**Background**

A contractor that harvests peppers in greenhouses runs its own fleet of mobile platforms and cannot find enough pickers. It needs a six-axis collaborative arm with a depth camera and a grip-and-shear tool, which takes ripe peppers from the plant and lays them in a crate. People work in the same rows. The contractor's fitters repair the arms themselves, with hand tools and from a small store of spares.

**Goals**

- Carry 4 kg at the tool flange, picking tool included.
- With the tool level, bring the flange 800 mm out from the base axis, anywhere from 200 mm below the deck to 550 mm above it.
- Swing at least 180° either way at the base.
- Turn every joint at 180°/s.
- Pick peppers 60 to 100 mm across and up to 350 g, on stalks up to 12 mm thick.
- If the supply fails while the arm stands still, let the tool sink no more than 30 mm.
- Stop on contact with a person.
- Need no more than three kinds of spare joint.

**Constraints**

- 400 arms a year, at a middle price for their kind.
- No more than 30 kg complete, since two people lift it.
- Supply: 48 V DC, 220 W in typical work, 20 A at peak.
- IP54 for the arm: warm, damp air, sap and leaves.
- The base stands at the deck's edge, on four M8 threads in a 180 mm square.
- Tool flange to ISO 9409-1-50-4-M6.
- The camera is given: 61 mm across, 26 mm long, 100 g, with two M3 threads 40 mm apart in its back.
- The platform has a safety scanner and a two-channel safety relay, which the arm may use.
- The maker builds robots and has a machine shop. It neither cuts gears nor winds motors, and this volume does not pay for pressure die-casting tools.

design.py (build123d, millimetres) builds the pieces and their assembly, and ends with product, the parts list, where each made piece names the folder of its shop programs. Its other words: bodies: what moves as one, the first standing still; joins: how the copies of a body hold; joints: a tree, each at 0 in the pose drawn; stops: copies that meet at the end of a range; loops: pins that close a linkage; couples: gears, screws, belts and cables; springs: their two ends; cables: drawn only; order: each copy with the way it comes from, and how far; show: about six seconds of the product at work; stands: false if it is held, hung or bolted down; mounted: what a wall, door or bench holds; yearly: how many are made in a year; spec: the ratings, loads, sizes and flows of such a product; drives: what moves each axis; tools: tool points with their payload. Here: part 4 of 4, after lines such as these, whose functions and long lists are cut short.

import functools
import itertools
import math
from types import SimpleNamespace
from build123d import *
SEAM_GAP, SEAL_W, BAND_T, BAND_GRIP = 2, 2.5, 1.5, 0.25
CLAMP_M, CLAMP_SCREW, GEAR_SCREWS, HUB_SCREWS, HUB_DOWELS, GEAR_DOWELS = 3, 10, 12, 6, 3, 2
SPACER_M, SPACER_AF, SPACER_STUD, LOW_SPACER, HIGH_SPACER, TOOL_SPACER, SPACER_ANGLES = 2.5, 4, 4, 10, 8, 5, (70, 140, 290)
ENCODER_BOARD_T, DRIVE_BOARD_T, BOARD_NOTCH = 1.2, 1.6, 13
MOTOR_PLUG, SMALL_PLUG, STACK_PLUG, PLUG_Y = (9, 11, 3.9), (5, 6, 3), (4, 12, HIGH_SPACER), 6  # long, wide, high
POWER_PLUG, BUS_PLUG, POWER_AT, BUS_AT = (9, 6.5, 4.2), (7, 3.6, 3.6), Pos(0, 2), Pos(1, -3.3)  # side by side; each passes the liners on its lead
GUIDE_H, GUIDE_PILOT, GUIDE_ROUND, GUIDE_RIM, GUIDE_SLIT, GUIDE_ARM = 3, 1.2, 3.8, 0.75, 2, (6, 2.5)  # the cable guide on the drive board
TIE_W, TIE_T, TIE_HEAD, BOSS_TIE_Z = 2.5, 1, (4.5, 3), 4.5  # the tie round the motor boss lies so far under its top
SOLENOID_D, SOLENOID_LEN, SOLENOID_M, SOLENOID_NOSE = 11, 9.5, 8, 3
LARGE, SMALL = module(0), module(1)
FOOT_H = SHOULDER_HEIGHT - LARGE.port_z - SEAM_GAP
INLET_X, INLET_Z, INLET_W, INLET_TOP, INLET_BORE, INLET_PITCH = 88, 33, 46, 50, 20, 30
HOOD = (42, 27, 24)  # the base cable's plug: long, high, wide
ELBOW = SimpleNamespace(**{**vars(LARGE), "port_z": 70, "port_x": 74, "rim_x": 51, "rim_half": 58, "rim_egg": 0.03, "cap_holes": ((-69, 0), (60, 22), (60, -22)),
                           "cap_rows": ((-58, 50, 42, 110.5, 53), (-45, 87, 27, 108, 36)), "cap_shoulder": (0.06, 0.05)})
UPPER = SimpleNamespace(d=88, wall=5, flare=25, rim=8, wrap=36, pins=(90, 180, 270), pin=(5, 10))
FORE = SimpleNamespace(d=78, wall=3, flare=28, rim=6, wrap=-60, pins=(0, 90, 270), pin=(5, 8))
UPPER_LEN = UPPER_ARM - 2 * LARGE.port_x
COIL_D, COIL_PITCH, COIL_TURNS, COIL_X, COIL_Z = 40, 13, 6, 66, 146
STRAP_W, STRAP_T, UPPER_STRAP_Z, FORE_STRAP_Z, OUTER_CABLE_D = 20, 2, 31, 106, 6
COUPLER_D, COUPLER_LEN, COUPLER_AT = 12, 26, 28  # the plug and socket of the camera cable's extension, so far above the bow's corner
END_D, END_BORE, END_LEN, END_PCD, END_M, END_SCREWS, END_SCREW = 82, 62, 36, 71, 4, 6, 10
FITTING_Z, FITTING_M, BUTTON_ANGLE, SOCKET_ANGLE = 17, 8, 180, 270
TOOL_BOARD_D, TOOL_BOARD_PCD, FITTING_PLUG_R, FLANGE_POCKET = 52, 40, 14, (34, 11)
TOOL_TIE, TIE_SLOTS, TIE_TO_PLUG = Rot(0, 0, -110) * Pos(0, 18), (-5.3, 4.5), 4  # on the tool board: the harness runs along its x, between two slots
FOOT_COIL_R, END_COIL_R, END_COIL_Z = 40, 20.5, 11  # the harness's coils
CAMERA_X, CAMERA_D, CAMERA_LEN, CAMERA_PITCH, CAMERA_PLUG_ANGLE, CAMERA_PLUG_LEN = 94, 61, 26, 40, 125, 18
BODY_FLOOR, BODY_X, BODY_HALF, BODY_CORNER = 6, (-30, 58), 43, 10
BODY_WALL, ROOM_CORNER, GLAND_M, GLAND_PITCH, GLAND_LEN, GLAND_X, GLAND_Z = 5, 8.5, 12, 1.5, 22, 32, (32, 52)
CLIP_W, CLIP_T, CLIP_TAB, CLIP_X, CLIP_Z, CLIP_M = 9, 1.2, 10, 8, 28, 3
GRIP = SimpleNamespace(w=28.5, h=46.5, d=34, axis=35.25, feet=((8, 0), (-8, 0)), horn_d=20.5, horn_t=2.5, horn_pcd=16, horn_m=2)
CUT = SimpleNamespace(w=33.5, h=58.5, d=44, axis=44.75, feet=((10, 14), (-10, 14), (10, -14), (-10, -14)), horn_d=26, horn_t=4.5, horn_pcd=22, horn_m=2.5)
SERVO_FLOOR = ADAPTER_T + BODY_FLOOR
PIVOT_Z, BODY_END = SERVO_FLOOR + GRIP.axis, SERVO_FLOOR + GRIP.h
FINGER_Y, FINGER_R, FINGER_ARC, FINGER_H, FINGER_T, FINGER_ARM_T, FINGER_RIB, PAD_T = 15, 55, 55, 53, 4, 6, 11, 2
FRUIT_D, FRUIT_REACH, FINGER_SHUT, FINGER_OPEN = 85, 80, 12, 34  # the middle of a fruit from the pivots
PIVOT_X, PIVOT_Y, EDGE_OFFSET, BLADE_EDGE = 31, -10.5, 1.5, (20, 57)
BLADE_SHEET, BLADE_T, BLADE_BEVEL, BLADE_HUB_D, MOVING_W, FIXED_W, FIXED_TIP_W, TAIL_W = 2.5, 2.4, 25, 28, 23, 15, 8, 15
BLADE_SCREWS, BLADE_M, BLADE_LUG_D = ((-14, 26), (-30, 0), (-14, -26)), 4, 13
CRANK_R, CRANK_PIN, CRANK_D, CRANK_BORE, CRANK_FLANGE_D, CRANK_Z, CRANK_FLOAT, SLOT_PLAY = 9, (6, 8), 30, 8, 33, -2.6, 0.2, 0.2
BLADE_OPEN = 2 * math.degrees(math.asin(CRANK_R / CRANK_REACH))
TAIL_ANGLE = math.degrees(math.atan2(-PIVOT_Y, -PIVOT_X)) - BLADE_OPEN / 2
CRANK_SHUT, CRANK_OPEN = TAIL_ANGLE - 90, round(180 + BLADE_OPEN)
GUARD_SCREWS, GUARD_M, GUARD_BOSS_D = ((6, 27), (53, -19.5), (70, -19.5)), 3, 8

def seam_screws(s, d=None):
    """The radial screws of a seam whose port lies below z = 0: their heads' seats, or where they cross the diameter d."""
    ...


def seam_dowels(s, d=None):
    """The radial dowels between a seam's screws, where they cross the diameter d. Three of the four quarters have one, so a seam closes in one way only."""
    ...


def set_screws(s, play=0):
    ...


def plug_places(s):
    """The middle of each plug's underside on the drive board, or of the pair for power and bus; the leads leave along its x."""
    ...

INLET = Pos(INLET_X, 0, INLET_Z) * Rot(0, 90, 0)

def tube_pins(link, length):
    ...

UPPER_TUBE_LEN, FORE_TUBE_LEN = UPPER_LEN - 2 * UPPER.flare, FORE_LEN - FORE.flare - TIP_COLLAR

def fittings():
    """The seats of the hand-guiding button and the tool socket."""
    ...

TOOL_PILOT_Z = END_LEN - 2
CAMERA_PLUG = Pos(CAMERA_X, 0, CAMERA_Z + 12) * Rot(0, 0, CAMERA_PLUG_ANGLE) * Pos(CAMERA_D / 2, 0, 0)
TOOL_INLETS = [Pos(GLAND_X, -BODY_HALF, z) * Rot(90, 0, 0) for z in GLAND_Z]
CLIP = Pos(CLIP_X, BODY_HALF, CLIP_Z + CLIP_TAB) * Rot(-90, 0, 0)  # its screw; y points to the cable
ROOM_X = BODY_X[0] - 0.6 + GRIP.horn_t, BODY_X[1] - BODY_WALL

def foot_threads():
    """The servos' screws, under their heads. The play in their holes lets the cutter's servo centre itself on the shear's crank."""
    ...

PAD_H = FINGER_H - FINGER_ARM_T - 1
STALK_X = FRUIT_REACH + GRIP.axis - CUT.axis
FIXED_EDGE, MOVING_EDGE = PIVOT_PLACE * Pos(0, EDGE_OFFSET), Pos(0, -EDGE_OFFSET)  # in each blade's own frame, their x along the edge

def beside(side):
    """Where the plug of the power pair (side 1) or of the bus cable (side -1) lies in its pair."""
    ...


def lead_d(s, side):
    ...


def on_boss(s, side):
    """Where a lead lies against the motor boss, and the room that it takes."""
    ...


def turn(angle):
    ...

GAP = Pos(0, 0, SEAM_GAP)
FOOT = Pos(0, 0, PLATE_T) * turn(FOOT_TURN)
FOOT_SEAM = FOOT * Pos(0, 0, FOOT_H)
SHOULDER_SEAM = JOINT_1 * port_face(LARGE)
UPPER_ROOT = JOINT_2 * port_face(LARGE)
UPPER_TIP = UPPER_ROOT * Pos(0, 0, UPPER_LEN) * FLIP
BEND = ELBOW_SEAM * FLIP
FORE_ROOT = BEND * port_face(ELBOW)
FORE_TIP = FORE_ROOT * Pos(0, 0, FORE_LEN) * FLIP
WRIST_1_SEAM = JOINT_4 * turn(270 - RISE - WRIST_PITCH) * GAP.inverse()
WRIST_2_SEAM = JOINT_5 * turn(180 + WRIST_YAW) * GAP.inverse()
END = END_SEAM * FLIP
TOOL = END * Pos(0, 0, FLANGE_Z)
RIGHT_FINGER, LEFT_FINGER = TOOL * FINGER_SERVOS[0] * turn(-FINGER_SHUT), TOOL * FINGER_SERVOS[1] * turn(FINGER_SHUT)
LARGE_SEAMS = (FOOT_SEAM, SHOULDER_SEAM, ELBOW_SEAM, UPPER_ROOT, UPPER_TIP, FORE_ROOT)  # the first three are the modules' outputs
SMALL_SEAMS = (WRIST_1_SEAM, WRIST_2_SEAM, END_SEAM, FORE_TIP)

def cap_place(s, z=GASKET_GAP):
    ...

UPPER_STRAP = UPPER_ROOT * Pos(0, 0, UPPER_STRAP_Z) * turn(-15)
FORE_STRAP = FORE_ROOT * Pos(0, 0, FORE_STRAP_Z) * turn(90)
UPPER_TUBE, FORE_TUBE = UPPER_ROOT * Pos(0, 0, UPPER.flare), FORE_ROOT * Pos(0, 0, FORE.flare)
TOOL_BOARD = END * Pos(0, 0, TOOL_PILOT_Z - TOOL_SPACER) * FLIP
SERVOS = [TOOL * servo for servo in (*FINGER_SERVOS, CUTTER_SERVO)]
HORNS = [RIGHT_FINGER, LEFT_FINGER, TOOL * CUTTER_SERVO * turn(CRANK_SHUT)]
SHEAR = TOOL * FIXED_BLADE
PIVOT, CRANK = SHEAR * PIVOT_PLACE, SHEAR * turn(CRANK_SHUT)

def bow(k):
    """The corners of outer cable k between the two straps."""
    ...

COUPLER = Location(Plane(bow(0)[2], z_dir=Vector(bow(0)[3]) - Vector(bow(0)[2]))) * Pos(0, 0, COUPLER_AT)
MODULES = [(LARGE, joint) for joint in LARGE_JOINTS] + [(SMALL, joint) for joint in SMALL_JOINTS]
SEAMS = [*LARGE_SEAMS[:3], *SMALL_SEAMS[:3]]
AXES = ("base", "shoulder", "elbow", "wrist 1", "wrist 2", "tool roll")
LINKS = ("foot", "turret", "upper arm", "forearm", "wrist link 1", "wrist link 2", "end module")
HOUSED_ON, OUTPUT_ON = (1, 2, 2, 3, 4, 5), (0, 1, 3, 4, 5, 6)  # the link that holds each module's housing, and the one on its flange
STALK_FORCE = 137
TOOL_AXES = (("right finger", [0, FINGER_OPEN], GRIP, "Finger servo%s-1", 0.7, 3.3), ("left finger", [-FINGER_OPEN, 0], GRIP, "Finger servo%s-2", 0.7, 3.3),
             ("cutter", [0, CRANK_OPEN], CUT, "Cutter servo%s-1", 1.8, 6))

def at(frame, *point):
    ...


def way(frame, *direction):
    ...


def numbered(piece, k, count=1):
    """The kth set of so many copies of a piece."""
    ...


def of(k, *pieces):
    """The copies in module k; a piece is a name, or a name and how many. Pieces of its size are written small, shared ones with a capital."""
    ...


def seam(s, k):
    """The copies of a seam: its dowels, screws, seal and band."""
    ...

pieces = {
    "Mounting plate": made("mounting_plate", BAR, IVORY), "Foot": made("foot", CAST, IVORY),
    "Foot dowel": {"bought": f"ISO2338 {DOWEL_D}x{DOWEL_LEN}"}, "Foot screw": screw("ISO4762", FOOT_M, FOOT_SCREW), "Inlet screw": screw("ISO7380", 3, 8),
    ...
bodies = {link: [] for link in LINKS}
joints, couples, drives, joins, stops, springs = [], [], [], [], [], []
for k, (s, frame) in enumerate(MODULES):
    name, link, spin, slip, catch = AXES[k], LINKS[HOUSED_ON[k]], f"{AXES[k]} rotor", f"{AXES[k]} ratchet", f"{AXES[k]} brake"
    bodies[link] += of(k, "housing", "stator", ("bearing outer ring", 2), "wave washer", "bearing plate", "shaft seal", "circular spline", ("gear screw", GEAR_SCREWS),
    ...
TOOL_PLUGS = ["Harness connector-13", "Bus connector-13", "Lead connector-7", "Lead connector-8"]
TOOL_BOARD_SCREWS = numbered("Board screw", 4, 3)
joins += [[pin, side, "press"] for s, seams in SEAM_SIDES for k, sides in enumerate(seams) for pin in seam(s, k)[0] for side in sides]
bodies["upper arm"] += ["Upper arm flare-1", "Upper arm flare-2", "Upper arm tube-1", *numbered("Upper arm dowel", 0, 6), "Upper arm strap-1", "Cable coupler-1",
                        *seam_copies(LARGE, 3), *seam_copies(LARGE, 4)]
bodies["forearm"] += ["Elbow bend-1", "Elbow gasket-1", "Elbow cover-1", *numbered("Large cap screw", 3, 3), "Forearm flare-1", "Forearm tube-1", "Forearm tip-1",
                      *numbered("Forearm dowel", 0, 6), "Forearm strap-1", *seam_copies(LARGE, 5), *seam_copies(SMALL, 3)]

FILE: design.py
bodies["end module"] += [f"{name}-1" for name in ("End housing", "Light ring", "Light guide", "Tool flange", "Tool board", "Tool board tie", "Guiding button", "Tool socket", "Tool plug", "Tool dowel",
                                                  "Tool adapter", "Camera holder", "Depth camera", "Camera plug", "Tool body", "Tool cover", "Cable clip", "Clip screw", "Cutter servo",
                                                  "Fixed blade", "Blade guard")]
bodies["end module"] += [*TOOL_PLUGS, *TOOL_BOARD_SCREWS, *(copy for name, count in (
    ("Tool board spacer", 3), ("End screw", END_SCREWS), ("Tool screw", 4), ("Holder screw", 3), ("Camera screw", 2), ("Body screw", 4), ("Cable gland", 2), ("Cover screw", 4),
    ("Finger servo", 2), ("Servo screw", len(foot_threads())), ("Fixed blade screw", len(BLADE_SCREWS)), ("Guard screw", len(GUARD_SCREWS))) for copy in numbered(name, 0, count))]
bodies["right finger"] = ["Finger servo horn-1", "Right finger-1", "Finger pad-1", *numbered("Finger screw", 0, 4)]
bodies["left finger"] = ["Finger servo horn-2", "Left finger-1", "Finger pad-2", *numbered("Finger screw", 1, 4)]
bodies["cutter"] = ["Cutter servo horn-1", *numbered("Driving screw", 0, 4), "Shear crank-1", "Crank pin-1"]
bodies["blade"] = ["Shear pivot-1", "Shear washer-1", "Moving blade-1", *numbered("Moving blade screw", 0, 4)]
bodies["foot"] += ["Mounting plate-1", "Foot-1"]
for k, (name, travel, servo, copy, rated, peak) in enumerate(TOOL_AXES):
    joints.append({"name": name, "type": "hinge", "on": "end module", "moves": name, "at": at(HORNS[k], 0, 0, -servo.horn_t), "axis": way(HORNS[k], 0, 0, 1), "range": travel})
    drives.append({"joint": name, "by": [copy % "", copy % " horn"], "rated": rated, "peak": peak, "speed": 180})
joints.append({"name": "blade", "type": "hinge", "on": "end module", "moves": "blade", "at": at(PIVOT, 0, 0, BLADE_T / 2), "axis": way(PIVOT, 0, 0, 1)})
loops = [{"between": ["blade", "cutter"], "type": "slot", "at": at(CRANK, CRANK_R, 0, 1.5 * BLADE_T), "axis": way(CRANK, 0, 0, 1), "along": way(PIVOT * turn(TAIL_ANGLE), 1, 0, 0)}]
joins += [["Upper arm flare-1", "Upper arm tube-1", "glue"], ["Upper arm flare-2", "Upper arm tube-1", "glue"], ["Forearm flare-1", "Forearm tube-1", "glue"],
          ["Forearm tip-1", "Forearm tube-1", "glue"], ["Upper arm strap-1", "Upper arm tube-1", "tie"], ["Forearm strap-1", "Forearm tube-1", "tie"],
          ["Light ring-1", "End housing-1", "glue"], ["Light guide-1", "Tool flange-1", "glue"], ["Finger pad-1", "Right finger-1", "glue"], ["Finger pad-2", "Left finger-1", "glue"],
          ["Crank pin-1", "Shear crank-1", "press"], ["Tool board tie-1", "Tool board-1", "tie"],
          ["Camera plug-1", "Depth camera-1", "press"],  # held by the socket's springs, and pulled out by hand
          *([pin, f"{link} tube-1", "press"] for link in ("Upper arm", "Forearm") for pin in numbered(f"{link} dowel", 0, 6)),
          *([connector, "Tool board-1", "solder"] for connector in TOOL_PLUGS)]


# ---------------------------------------------------------------- order of assembly
def put(copies, frame=None, direction=(0, 0, 1), travel=40):
    copies = [copies] if isinstance(copies, str) else copies
    return {"put": copies} if frame is None else {"put": copies, "from": way(frame, *direction), "travel": travel}


def group(name, steps):
    return {"group": name, "steps": steps}


def stretched(copies):
    return {"put": copies, "in_place": "opened"}


def seam_place(s, k):
    return (LARGE_SEAMS if s is LARGE else SMALL_SEAMS)[k]


def close_seam(s, k):
    """A seam's dowels, which clock it while it is held home, its screws, opposite ones in turn, and then its seal and band. To open it, the dowels are driven on through."""
    (pins, screws, seal, cover), frame, places, half = seam(s, k), seam_place(s, k), seam_screws(s), s.seam_count // 2
    return [*(put(pin, frame * place, travel=20) for pin, place in zip(pins, seam_dowels(s))),
            *(put(screws[n], frame * places[n], travel=20) for first in range(half) for n in (first, first + half)), stretched(seal), stretched(cover)]


def tied(copies):
    return {"put": copies, "in_place": "tied"}


def pin_tube(name, frame, link, length):
    return [put(f"{name}-{n}", frame * place, travel=15) for n, place in enumerate(tube_pins(link, length), 1)]


def build_module(k):
    s, frame = MODULES[k]
    name = AXES[k]
    front = lambda *copies: put(of(k, *copies), frame, (0, 0, -1), 130)
    rear = lambda *copies: put(of(k, *copies), frame, (0, 0, 1), 70)
    inner, outer = of(k, ("bearing inner ring", 2)), of(k, ("bearing outer ring", 2))
    linings, slide_in = of(k, ("brake lining", 2)), way(frame, -60, 0, 60)
    return [
        group(f"{name} rotor", [put(of(k, "motor shaft")), rear("rotor"), rear("tube bush"), put([inner[1], outer[1]], frame, travel=40), put([inner[0], outer[0]], frame, (0, 0, -1))]),
        group(f"{name} bearing plate", [put(of(k, "bearing plate")), rear("shaft seal"), rear("wave washer")]),
        group(f"{name} seal holder", [put(of(k, "seal holder")), rear("inner seal")]),
        # The flexspline is meshed with the circular spline on the bench; the two then go over the wave generator while the rotor is turned by hand.
        group(f"{name} gear", [put(of(k, "cable tube")), put(f"@{name} seal holder", frame, (0, 0, -1)), front("nut ring"), front(("flexspline dowel", HUB_DOWELS)), front("flexspline", "circular spline")]),
        group(f"{name} output", [put(of(k, "hub")), stretched(of(k, "O-ring")), front("roller inner ring", "roller outer ring"), front(("flange dowel", HUB_DOWELS))]),
        group(f"{name} solenoid", [put(of(k, "Solenoid", "Solenoid plunger")), front("Catch spring"), front("Catch pin")]),
        group(f"{name} brake", [put(of(k, "Brake block")), put(f"@{name} solenoid", frame)]),
        group(f"{name} encoder board", [put(of(k, "encoder board")), rear("Stacking connector")]),
        group(f"{name} drive board", [put(of(k, "drive board")), rear(("Harness connector", 2), "Motor connector", "Lead connector"), rear(("Bus connector", 2))]),
        group(f"{name} output hub", [put(of(k, "output hub")), front("output encoder ring")]),
        group(f"{name} module", [
            put(of(k, "housing")), front("stator"), put(f"@{name} rotor", frame, (0, 0, -1), 130), front(("gear dowel", GEAR_DOWELS)), put(f"@{name} bearing plate", frame, (0, 0, -1), 130),
            front("wave generator"), put(f"@{name} gear", frame, (0, 0, -1), 130), front(("gear screw", GEAR_SCREWS)),
            put(f"@{name} output", frame, (0, 0, -1), 130), front(("flexspline screw", HUB_SCREWS)),
            front("clamp ring"), front(("clamp screw", s.clamp_count)), front("output flange"), front(("flange screw", HUB_SCREWS)), front("slip ring"),
            rear("thrust sleeve"), rear("brake shim"), rear("brake washer"), rear("pressure ring"), put(linings[0], frame, travel=70), rear("ratchet"), put(linings[1], frame, travel=70),
            rear("motor hub"), rear("motor encoder ring"),
            rear("Brake dowel"), put(f"@{name} brake", frame, travel=70), rear(("Brake screw", 2)), rear(("Long spacer", 3)),
            {"put": [f"@{name} encoder board"], "path": [way(frame, 0, 0, 15), slide_in]}, rear(("Short spacer", 3)), put(f"@{name} output hub", frame, travel=70),
            *(put(copy, frame * place, travel=10) for copy, place in zip(of(k, ("Set screw", 2)), set_screws(s))), put(of(k, "liner"), frame, travel=130),
            {"put": [f"@{name} drive board"], "path": [way(frame, 0, 0, 6), slide_in]}, rear(("Board screw", 2))])]


def tie_harness(k):
    frame = MODULES[k][1]
    return [{"put": of(k, "cable guide"), "path": [way(frame, 0, 0, 4), way(frame, -60, 0, 60)]}, put(of(k, "Guide screw"), frame), tied(of(k, "guide tie", "boss tie"))]


def close_cap(gasket_copy, cap_copy, screws, face):
    return [put(gasket_copy, face, travel=90), put(cap_copy, face, travel=90), put(screws, face)]


# Plugs are drawn mated. The finished leads are threaded through the liners, plug first, as the links go on, and are plugged in and tied, at mid-travel, before the caps are closed
order = [
    *(step for k in range(6) for step in build_module(k)),
    group("upper arm", [put("Upper arm tube-1"), put("Upper arm flare-1", UPPER_ROOT, (0, 0, -1)), put("Upper arm flare-2", UPPER_TIP, (0, 0, -1)),
                        *pin_tube("Upper arm dowel", UPPER_TUBE, UPPER, UPPER_TUBE_LEN)]),
    group("forearm", [put("Forearm tube-1"), put("Forearm flare-1", FORE_ROOT, (0, 0, -1)), put("Forearm tip-1", FORE_TIP, (0, 0, -1)),
                      *pin_tube("Forearm dowel", FORE_TUBE, FORE, FORE_TUBE_LEN)]),
    group("tool board", [put("Tool board-1"), *(put(connector, TOOL_BOARD) for connector in TOOL_PLUGS), tied(["Tool board tie-1"])]),
    group("tool flange", [put("Tool flange-1"), put("Light guide-1", TOOL_BOARD), put(numbered("Tool board spacer", 0, 3), TOOL_BOARD), put("@tool board", TOOL_BOARD), put(TOOL_BOARD_SCREWS, TOOL_BOARD)]),
    group("end module", [put("End housing-1"), put("Light ring-1", END), put("Guiding button-1", END * fittings()[0]), put(["Tool socket-1", "Tool plug-1"], END * fittings()[1]),
                         put("@tool flange", END), put(numbered("End screw", 0, END_SCREWS), END)]),
    group("camera", [put("Tool adapter-1"), put("Camera holder-1", TOOL, (0, 0, -1)), put(numbered("Holder screw", 0, 3), TOOL, (0, 0, -1)), put("Depth camera-1", TOOL),
                     put(numbered("Camera screw", 0, 2), TOOL, (0, 0, -1))]),
    group("crank", [put("Shear crank-1"), put("Crank pin-1", SHEAR)]),
    group("shear", [put("Shear pivot-1"), put("Shear washer-1", SHEAR), put("Fixed blade-1", SHEAR), put("Moving blade-1", SHEAR), put(numbered("Moving blade screw", 0, 4), SHEAR)]),
    group("picking tool", [
        put("Tool body-1"), put(numbered("Cable gland", 0, 2), TOOL * TOOL_INLETS[0]), put("Cable clip-1", TOOL * CLIP), put("Clip screw-1", TOOL * CLIP),
        *(put([copy % "", copy % " horn"], TOOL, travel=70) for _, _, _, copy, *_ in TOOL_AXES), put(numbered("Servo screw", 0, len(foot_threads())), TOOL, (0, 0, -1)),
        put(numbered("Driving screw", 0, 4), SHEAR)]),
    *(group(f"{side} jaw", [put(f"{side} finger-1"), put(f"Finger pad-{k + 1}", HORNS[k], (0, 0, -1), 60)]) for k, side in enumerate(("Right", "Left"))),
    put("Mounting plate-1"), put(numbered("Foot dowel", 0, 2), FOOT), put("Foot-1", FOOT), put(numbered("Foot screw", 0, 4), FOOT, travel=100),
    put(["Inlet socket-1", "Inlet plug-1"], FOOT * INLET), put(numbered("Inlet screw", 0, 2), FOOT * INLET, travel=60),
    put("@base module", FOOT_SEAM), *close_seam(LARGE, 0), put("@shoulder module", SHOULDER_SEAM), *close_seam(LARGE, 1),
    put("@upper arm", UPPER_ROOT), *close_seam(LARGE, 3), put("@elbow module", UPPER_ROOT), *close_seam(LARGE, 4),
    put("Elbow bend-1", BEND), *close_seam(LARGE, 2), put("@forearm", FORE_ROOT), *close_seam(LARGE, 5),
    put("@wrist 1 module", FORE_ROOT), *close_seam(SMALL, 3), put("@wrist 2 module", WRIST_1_SEAM, (0, 0, -1)), *close_seam(SMALL, 0),
    put("@tool roll module", WRIST_2_SEAM, (0, 0, -1)), *close_seam(SMALL, 1), put("@end module", END), *close_seam(SMALL, 2),
    *(step for k in range(6) for step in tie_harness(k)),
    *(step for k, (s, frame) in enumerate(MODULES) for step in close_cap(of(k, "gasket"), of(k, "cap"), of(k, ("cap screw", 3)), frame * cap_place(s))),
    *close_cap("Elbow gasket-1", "Elbow cover-1", numbered("Large cap screw", 3, 3), BEND * cap_place(ELBOW)),
    put("Tool dowel-1", TOOL), put("@camera", TOOL), put(numbered("Tool screw", 0, 4), TOOL), put("@picking tool", TOOL), put(numbered("Body screw", 0, 4), TOOL, travel=150),
    put("Tool cover-1", TOOL, travel=100), put(numbered("Cover screw", 0, 4), TOOL, travel=20),
    *(step for k, side in enumerate(("Right", "Left")) for step in (put(f"@{side} jaw", HORNS[k], travel=60), put(numbered("Finger screw", k, 4), HORNS[k]))),
    put("@crank", SHEAR, travel=20), put("@shear", SHEAR, travel=20), put(numbered("Fixed blade screw", 0, len(BLADE_SCREWS)), SHEAR, travel=20),
    put("Blade guard-1", SHEAR, (1, 0, 0), 120), put(numbered("Guard screw", 0, len(GUARD_SCREWS)), SHEAR), put("Camera plug-1", TOOL * CAMERA_PLUG, (1, 0, 0)), put("Cable coupler-1", COUPLER),
    {"put": ["Upper arm strap-1", "Forearm strap-1"], "in_place": "wound"},
]


# ---------------------------------------------------------------- cables
def run(body, frame, corners, *radii):
    """Points and directions along straight runs between corners, which are rounded with the radii in turn."""
    corners = [Vector(*c) for c in corners]
    ways = [(b - a).normalized() for a, b in zip(corners, corners[1:])]
    spots = [(corners[0], ways[0])]
    for corner, a, b, r in zip(corners[1:], ways, ways[1:], itertools.cycle(radii)):
        half = math.radians(a.get_angle(b)) / 2
        spots += [(corner - a * r * math.tan(half), a), (corner + (b - a).normalized() * r * (1 / math.cos(half) - 1), (a + b).normalized()), (corner + b * r * math.tan(half), b)]
    spots.append((corners[-1], ways[-1]))
    spots = [spot for spot, before in zip(spots, [None, *spots]) if before is None or (spot[0] - before[0]).length > 0.3]
    return [[body, at(frame, *p), way(frame, *d)] for p, d in spots]


def backward(points):
    return [[body, p, [-v for v in d]] for body, p, d in points[::-1]]


def laps(r, angles, heights):
    """The corners of a lead that is laid round the z axis, r from it, with a corner at each angle; they are about 60 degrees apart."""
    return [tuple(Vector(r / math.cos(math.radians(30)), 0, z).rotate(Axis.Z, angle)) for angle, z in zip(angles, heights)]

def through_tube(k, side):
    """From the drive board of module k over its cable guide, down its cable tube and out of its flange."""
    (s, frame), link, output = MODULES[k], LINKS[HOUSED_ON[k]], SEAMS[k] * GAP
    x, ease, low, high = side * s.lane, 0.25 * s.bend_r, s.plug_z + 2.6, s.plug_z + GUIDE_H + lead_d(s, side) / 2 + 0.2
    corners = [(beside(side), s.tube_plug_y, low), (beside(side), s.tube_plug_y - ease, low), (x, s.tube_plug_y - 2.9 * ease, high), (x, -1, high), (x, -1, s.boss_z)]
    foot = (frame.inverse() * output * Pos(0, -1, 0)).position
    between = [[link, at(frame * turn(math.degrees(math.atan2(foot.Y, foot.X)) * n / 4), x, 0, s.boss_z * (5 - n) / 5), way(frame, 0, 0, -1)] for n in (1, 2, 3)]
    return run(link, frame, corners, s.bend_r) + between + run(LINKS[OUTPUT_ON[k]], output, [(0, -x, s.boss_z / 5), (0, -x, 0)])


def through_port(k, side, twists=False):
    """From the drive board of module k down through the tie on its motor boss, loosely round that boss and out of its port.
    Where the next joint twists it, a second lap brings its free length to 0.5 m."""
    s, frame = MODULES[k]
    (x, y, _), z, r, lane = on_boss(s, side), s.plug_z + POWER_PLUG[2] / 2, s.bend_r, -side * s.lane
    top = s.boss_z - BOSS_TIE_Z - TIE_W / 2 - r - s.lane * (1 - side)
    low, count, out = top - 4 * s.lane, 11 if twists else 5, s.port_x + SEAM_GAP + s.dish_z - 1
    rise_x = out - r - 0.5 - s.lane * (1 - side)
    first = math.degrees(math.atan2(y, x)) + 30
    step = (60 * count - 15 - first) / (count - 1)
    lap = laps(s.boss_d / 2 + s.lane + 0.2, [first + step * n for n in range(count)], [top] * (count - 6 if twists else 1) + [low] * 6)
    corners = [(s.board_flat, y, z), (s.board_flat + 1.45 * r, y, z), (x, y, s.boss_z + 2), (x, y, top), *lap,
               (rise_x, lane - 2.7 * r, low), (rise_x, lane, s.port_z), (out, lane, s.port_z)]
    return run(LINKS[HOUSED_ON[k]], frame, corners, r, r, r, *[1.5 * r] * count, r, r)


def foot_coil(side):
    """From the inlet's clamp in two and a half loose turns up to the base's flange: 0.9 m take its 270 degrees."""
    y, r = side * LARGE.lane, FOOT_COIL_R + side * LARGE.lane
    turns = laps(r, range(60, 901, 60), [INLET_Z + 1.5 * n for n in range(15)])
    x, _, z = turns[-1]
    corners = [(INLET_X - 12, y, INLET_Z), (FOOT_COIL_R / math.cos(math.radians(30)) + y / 2, y, INLET_Z), *turns[:-1], (x - y / 2, -y, z), (0, -y, z), (0, -y, FOOT_H - 10)]
    return run("foot", FOOT, corners, 20, *[0.8 * r] * 14, 12, 15)


def end_coil(side):
    """From the tool roll's flange in two turns to the tie on the tool board; the coil winds up and unwinds as the tool turns."""
    y, r, board = side * SMALL.lane, END_COIL_R + side * SMALL.lane, END.inverse() * TOOL_BOARD * TOOL_TIE
    turns = laps(r, range(0, -601, -60), [END_COIL_Z] * 6 + [END_COIL_Z + 2 * SMALL.lane] * 4 + [END_COIL_Z + 8])
    z = DRIVE_BOARD_T + POWER_PLUG[2] / 2
    tail = [(board * Pos(x, beside(side), z + up)).position for x, up in ((13, 1.5), (4, 0), (-TIE_TO_PLUG, 0))]
    return run("end module", END, [(0, y, END_COIL_Z - SMALL.bend_r), (0, y, END_COIL_Z), (turns[0][0] + y / 2, y, END_COIL_Z), *turns[1:], *tail],
               SMALL.bend_r, 3 * lead_d(SMALL, side), *[0.7 * r] * 10, SMALL.bend_r, SMALL.bend_r)


def harness(side):
    """The seven lengths of the power pair (side 1) or the bus cable (side -1), from the inlet to the tool board. Each is held at both ends, and free between."""
    big = side * LARGE.lane
    twist = run("upper arm", UPPER_ROOT, [(2 * big, 0, UPPER_LEN / 2 - 5), (2 * big, 0, UPPER_LEN / 2 + 5)])
    elbow = run("forearm", BEND, [(0, big, 15), (0, big, ELBOW.port_z), (ELBOW.port_x + 60, big, ELBOW.port_z)], 35)
    return [(LARGE, foot_coil(side) + backward(through_tube(0, side))), (LARGE, through_port(0, side, True) + backward(through_tube(1, side))),
            (LARGE, through_port(1, side) + twist + backward(through_port(2, side))), (SMALL, through_tube(2, side) + elbow + backward(through_port(3, side))),
            (SMALL, through_tube(3, side) + backward(through_port(4, side, True))), (SMALL, through_tube(4, side) + backward(through_port(5, side, True))),
            (SMALL, through_tube(5, side) + end_coil(side))]


def motor_lead(k):
    s, frame = MODULES[k]
    x, z = s.boss_d / 2 + s.bend_r - 1, s.plug_z + MOTOR_PLUG[2] / 2
    corners = [(math.sqrt((s.stator_d / 2 - 2) ** 2 - s.lead_y ** 2), s.lead_y, s.lead_z), (x, s.lead_y, s.lead_z), (x, s.lead_y, z), (s.board_flat, s.lead_y, z)]
    return run(LINKS[HOUSED_ON[k]], frame, corners, s.bend_r)


def brake_lead(k, side):
    """The solenoid's flying leads go as far round it as its thread has left them; the plug draws out over bare board."""
    s, frame = MODULES[k]
    r, z, plug = SOLENOID_D / 2, s.plug_z + 4 + 0.6 * side, plug_places(s)["brake"].position
    x, y, low = 2 * r - 1 + 0.6 * side, plug.Y - side, s.plug_z + SMALL_PLUG[2] / 2
    corners = [(0.3 - r, -1, z), (-r - 1.2, r + 1.2, z), (x, r + 1.2, z), (x, y, low), (SMALL_PLUG[0] / 2, y, low)]
    return run(LINKS[HOUSED_ON[k]], frame * Pos(-s.catch_r, 0), corners, 4)


def round_tube(body, frame, link, k, spans):
    """Outer cable k on its helix under a strap; spans: from where to where, in widths of the strap."""
    r, lean = link.d / 2 + OUTER_CABLE_D / 2 + 0.2, math.radians(link.wrap) / STRAP_W
    aside = (k - 0.5) * (OUTER_CABLE_D + 0.2) * math.hypot(1, 1 / (r * lean))
    frames = [frame * turn(link.wrap * (span - 0.5)) * Pos(r, 0, STRAP_W * span - aside) for span in spans]
    return [[body, at(place, 0, 0, 0), way(place, *Vector(0, r * lean, 1).normalized())] for place in frames]


def coil(k):
    """The coiled length of outer cable k behind the forearm, which pays out as the wrist turns"""
    slope, quarters = COIL_PITCH / (math.pi * COIL_D), range(4 * COIL_TURNS + 1)
    frames = [FORE_ROOT * Pos(COIL_X, 0, COIL_Z + COIL_PITCH * (n / 4 - k / 2)) * turn(90 - 90 * n) * Pos(COIL_D / 2, 0) for n in quarters]
    return [["forearm", at(place, 0, 0, 0), way(place, *Vector(0, -1, slope).normalized())] for place in frames]


def outer_cable(k):
    """From the platform by way of both straps to the camera's clip and plug (0) or the tool's gland (1).
    A loop that lies behind the foot gives the base 0.6 m, the bow between the straps serves the elbow, and the coil gives the wrist 0.6 m."""
    world, step, lying = Location(), 8 * k, OUTER_CABLE_D / 2
    points = run("foot", world, [(-40, 330 + step, lying), (90 + step, 330 + step, lying), (90 + step, 230 - step, lying), (-152 + step, 230 - step, lying), (-152 + step, 115, lying),
                                 (-154 + step, 108, 168 - 2 * step), (-60, 102, 262 - 1.2 * step)], 40, 40, 40, 50, 170)
    points += round_tube("upper arm", UPPER_STRAP, UPPER, k, (0, 0.5, 1))
    hanging = run("upper arm", world, bow(k), 60, 20, 90, 50)
    points += hanging[:-4] + [["forearm", *spot[1:]] for spot in hanging[-4:]]
    points += round_tube("forearm", FORE_STRAP, FORE, k, (-1, -0.5, 0, 0.5, 1)) + coil(k)
    if k:
        z = GLAND_Z[1]
        return points + run("end module", TOOL, [(-100, -90, -30), (-100, -90, z), (GLAND_X, -90, z), (GLAND_X, -CUT.w / 2, z)], 22)
    plug_end, corner = ((CAMERA_PLUG * Pos(CAMERA_PLUG_LEN + x, 0, 0)).position for x in (0, 40))
    y = BODY_HALF + CLIP_T + OUTER_CABLE_D / 2
    return points + run("end module", TOOL, [(-62, -30, -35), (-62, y, -22), (-42, y, CLIP_Z), (CLIP_X + 16, y, CLIP_Z), corner, plug_end], 18)


def outer_cables():
    """The camera's cable is an extension and the camera's own lead, which meet in the coupler."""
    points, joint = outer_cable(0), ["upper arm", at(COUPLER, 0, 0, COUPLER_LEN / 2), way(COUPLER, 0, 0, 1)]
    k = next(n for n, (_, spot, _) in enumerate(points) if spot[2] > joint[1][2])
    return points[:k] + [joint], [joint] + points[k:], outer_cable(1)


def base_cable():
    start, corner = ((FOOT * INLET * Pos(0, 0, HOOD[0] + 9 + z)).position for z in (0, 34))
    return run("foot", Location(), [start, corner, (118, -142, 34), (-20, -122, 28), (-128, -55, 24), (-130, 60, 3.5), (-130, 200, 3.5)], 24)


GRIP_BACK = BODY_X[0] - 0.5 + GRIP.horn_t + GRIP.d


def tool_lead():
    """From the end module's socket to the nearer finger's servo."""
    start, inlet = (TOOL.inverse() * END * fittings()[1] * Pos(-16, 0, 15)).position, TOOL_INLETS[0].position
    return run("end module", TOOL, [start, start + Vector(0, 0, 8), (inlet.X, -82, 4), (inlet.X, -82, inlet.Z), (inlet.X, -20, inlet.Z), (GRIP_BACK, -20, inlet.Z)], 15)


def servo_links():
    """The bus alone goes from the cutter's servo to the first finger's; bus and supply go on from there, round the cutter's servo, to the second."""
    high, low, front = BODY_END - 4, SERVO_FLOOR + 5, ROOM_X[1] - 1.25
    return [run("end module", TOOL, corners, 6) for corners in ([(36, -CUT.w / 2, high), (36, -25, high), (GRIP_BACK, -25, high)],
                                                                [(GRIP_BACK, -25, low), (front, -25, low), (front, 25, low), (GRIP_BACK, 25, low)])]


def fitting_lead(angle, y):
    plug_z = TOOL_PILOT_Z - TOOL_SPACER - DRIVE_BOARD_T - SMALL_PLUG[0]
    return run("end module", END * turn(angle), [(END_D / 2 - 15, y, FITTING_Z), (FITTING_PLUG_R, y, FITTING_Z), (FITTING_PLUG_R, y, plug_z)], 4)


# Supply and signals. The controller, its 48 V supply with electronic fuse and brake chopper, and the platform's computer stand in a cabinet of their own; no mains enters the arm.
#   48 V, 20 A peak    cabinet (trips at 12 A steady or 20 A for 2 s) > base cable > inlet > power pair (red, 1 mm2 throughout) > each drive board in turn > tool board.
#                      Power pair and bus are loose, fine-stranded cores in a braided nylon sleeve, which bear 360 degrees of twist a metre; each pair is drawn as one cable
#   12 V, 0.3 A        step-down converter on each drive board: gate drivers, and the two converters below
#   3.3 V, 0.15 A      step-down converter on each drive board: controller, oscillator, current amplifiers and bus transceiver
#   5 V, 0.11 A        step-down converter on each encoder board: two read heads
#   24 V, 2 A          step-down converter and fuse on the tool board > tool socket > tool lead > finger servos (0.2 A each)
#   24 V, 1.6 A        two-channel safety relay in the cabinet > second outer cable > cutter servo. No slot that takes a stalk keeps out a finger, so the cutter has power only in
#                      automatic mode while the platform's safety scanner finds nobody within the arm's reach: never in hand guiding or while a jam is cleared. It rests shut
#   5 V, 0.7 A         platform's computer > first outer cable (USB) > depth camera
#   Motors 1 to 6      three-phase bridge with an amplified shunt in each leg > motor lead; held to the joints' peak torque, 17 A rms on axes 1 to 3 and 6.5 A on axes 4 to 6
#   Brakes 1 to 6      48 V and a low-side switch on the drive board > two brake leads; the spring drops the pin when power goes.
#                      A moving joint feeds its own board, which slows it and holds the pin up until the motor is under 300 rpm
#   Encoders 1 to 6    two nonius read heads on the encoder board (motor, output) > stacking connector > drive board; the output's tells which turn the motor is on
#   Joint commands     cabinet > base cable > bus cable (green, CAN, an oscillator at each node) > each drive board > tool board, which ends the bus with 120 ohms
#   Slowing            platform's safety scanner, outer field > cabinet, which slows the joints before anyone comes into reach
#   Guiding button     two leads > input on the tool board; the lamps on that board light the ring through the light guide
#   Servo commands     platform's computer > second outer cable (RS-485) > cutter servo > links > finger servos
#   Stop button        on the cabinet, two channels: the drives slow the joints, then contactors open the 48 V rail, which stops the fingers and drops all six brakes; the cutter's relay drops at once
cables = [
    *({"d": lead_d(s, side), "finish": "red rubber" if side > 0 else "green rubber", "through": points} for side in (1, -1) for s, points in harness(side)),
    *({"d": MODULES[k][0].motor_lead_d, "finish": "black rubber", "through": motor_lead(k)} for k in range(6)),
    *({"d": 1, "finish": finish, "through": brake_lead(k, side)} for k in range(6) for side, finish in ((1, "red rubber"), (-1, "black rubber"))),
    *({"d": 1, "finish": finish, "through": fitting_lead(angle, y)} for angle in (BUTTON_ANGLE, SOCKET_ANGLE) for y, finish in ((1, "red rubber"), (-1, "black rubber"))),
    *({"d": OUTER_CABLE_D, "finish": "black rubber", "through": points} for points in outer_cables()),
    *({"d": 2, "finish": "black rubber", "through": points} for points in servo_links()),
    {"d": 5, "finish": "black rubber", "through": tool_lead()}, {"d": 7, "finish": "#3c3838 rubber", "through": base_cable()},
]

product = {
    "name": "Six-axis collaborative pepper-picking arm",
    "yearly": 400,
    "pieces": pieces, "bodies": bodies, "joins": joins, "joints": joints, "loops": loops, "couples": couples, "drives": drives, "stops": stops, "springs": springs,
    "cables": cables, "order": order,
    "tools": [{"on": "Tool flange-1", "at": at(TOOL, 0, 0, 0), "payload_kg": 4}],
    "stands": False, "mounted": ["Mounting plate-1"],
    "show": [{"move": {"base": -14, "shoulder": -6, "elbow": 10, "wrist 2": -12, "right finger": FINGER_OPEN, "left finger": -FINGER_OPEN, "cutter": CRANK_OPEN}, "seconds": 1.2},
             {"move": {"base": 6, "shoulder": 4, "elbow": -2, "wrist 2": 0}, "seconds": 1},
             {"move": {"right finger": FINGER_SHUT, "left finger": -FINGER_SHUT}, "seconds": 0.5},
             {"move": {"cutter": 0, "tool roll": 15}, "seconds": 1.2},
             {"move": {"base": -35, "shoulder": 12, "elbow": 42, "wrist 1": -36, "wrist 2": 70, "tool roll": 0}, "seconds": 1.6},
             {"move": {"right finger": FINGER_OPEN, "left finger": -FINGER_OPEN}, "seconds": 0.4},
             {"move": {name: 0 for name in (*AXES, "right finger", "left finger")}, "seconds": 1.5}],
    "spec": {"grams": 25500,
             "ip": 54,  # the arm's; the picking tool's cover only keeps off drips and leaves
             "volts": 48, "watts": 220, "mates": [["Tool flange-1", "PCD 50"]],
             "work": [{"drive": "cutter", "by": "motor", "out": "blade", "travel": round(BLADE_OPEN), "newtons": round(STALK_FORCE * (STALK_X - PIVOT_X)), "rated": 1000 * TOOL_AXES[2][4]}],
             # The payload at twice its weight, the thickest stalk, and the hardest grip
             "loads": [{"on": "Tool flange-1", "newtons": 80, "way": [0, 0, -1], "at": at(TOOL, 0, 0, 0)},
                       {"on": "Fixed blade-1", "newtons": STALK_FORCE, "way": way(SERVOS[2], 0, -1, 0), "at": at(SHEAR * FIXED_EDGE, STALK_X - PIVOT_X, -6, BLADE_T / 2)},
                       {"on": "Right finger-1", "newtons": 41, "way": way(RIGHT_FINGER, 0, 1, 0), "at": at(RIGHT_FINGER, FRUIT_REACH, FRUIT_D / 2 - FINGER_Y + PAD_T, -PAD_H / 2)}]},
}
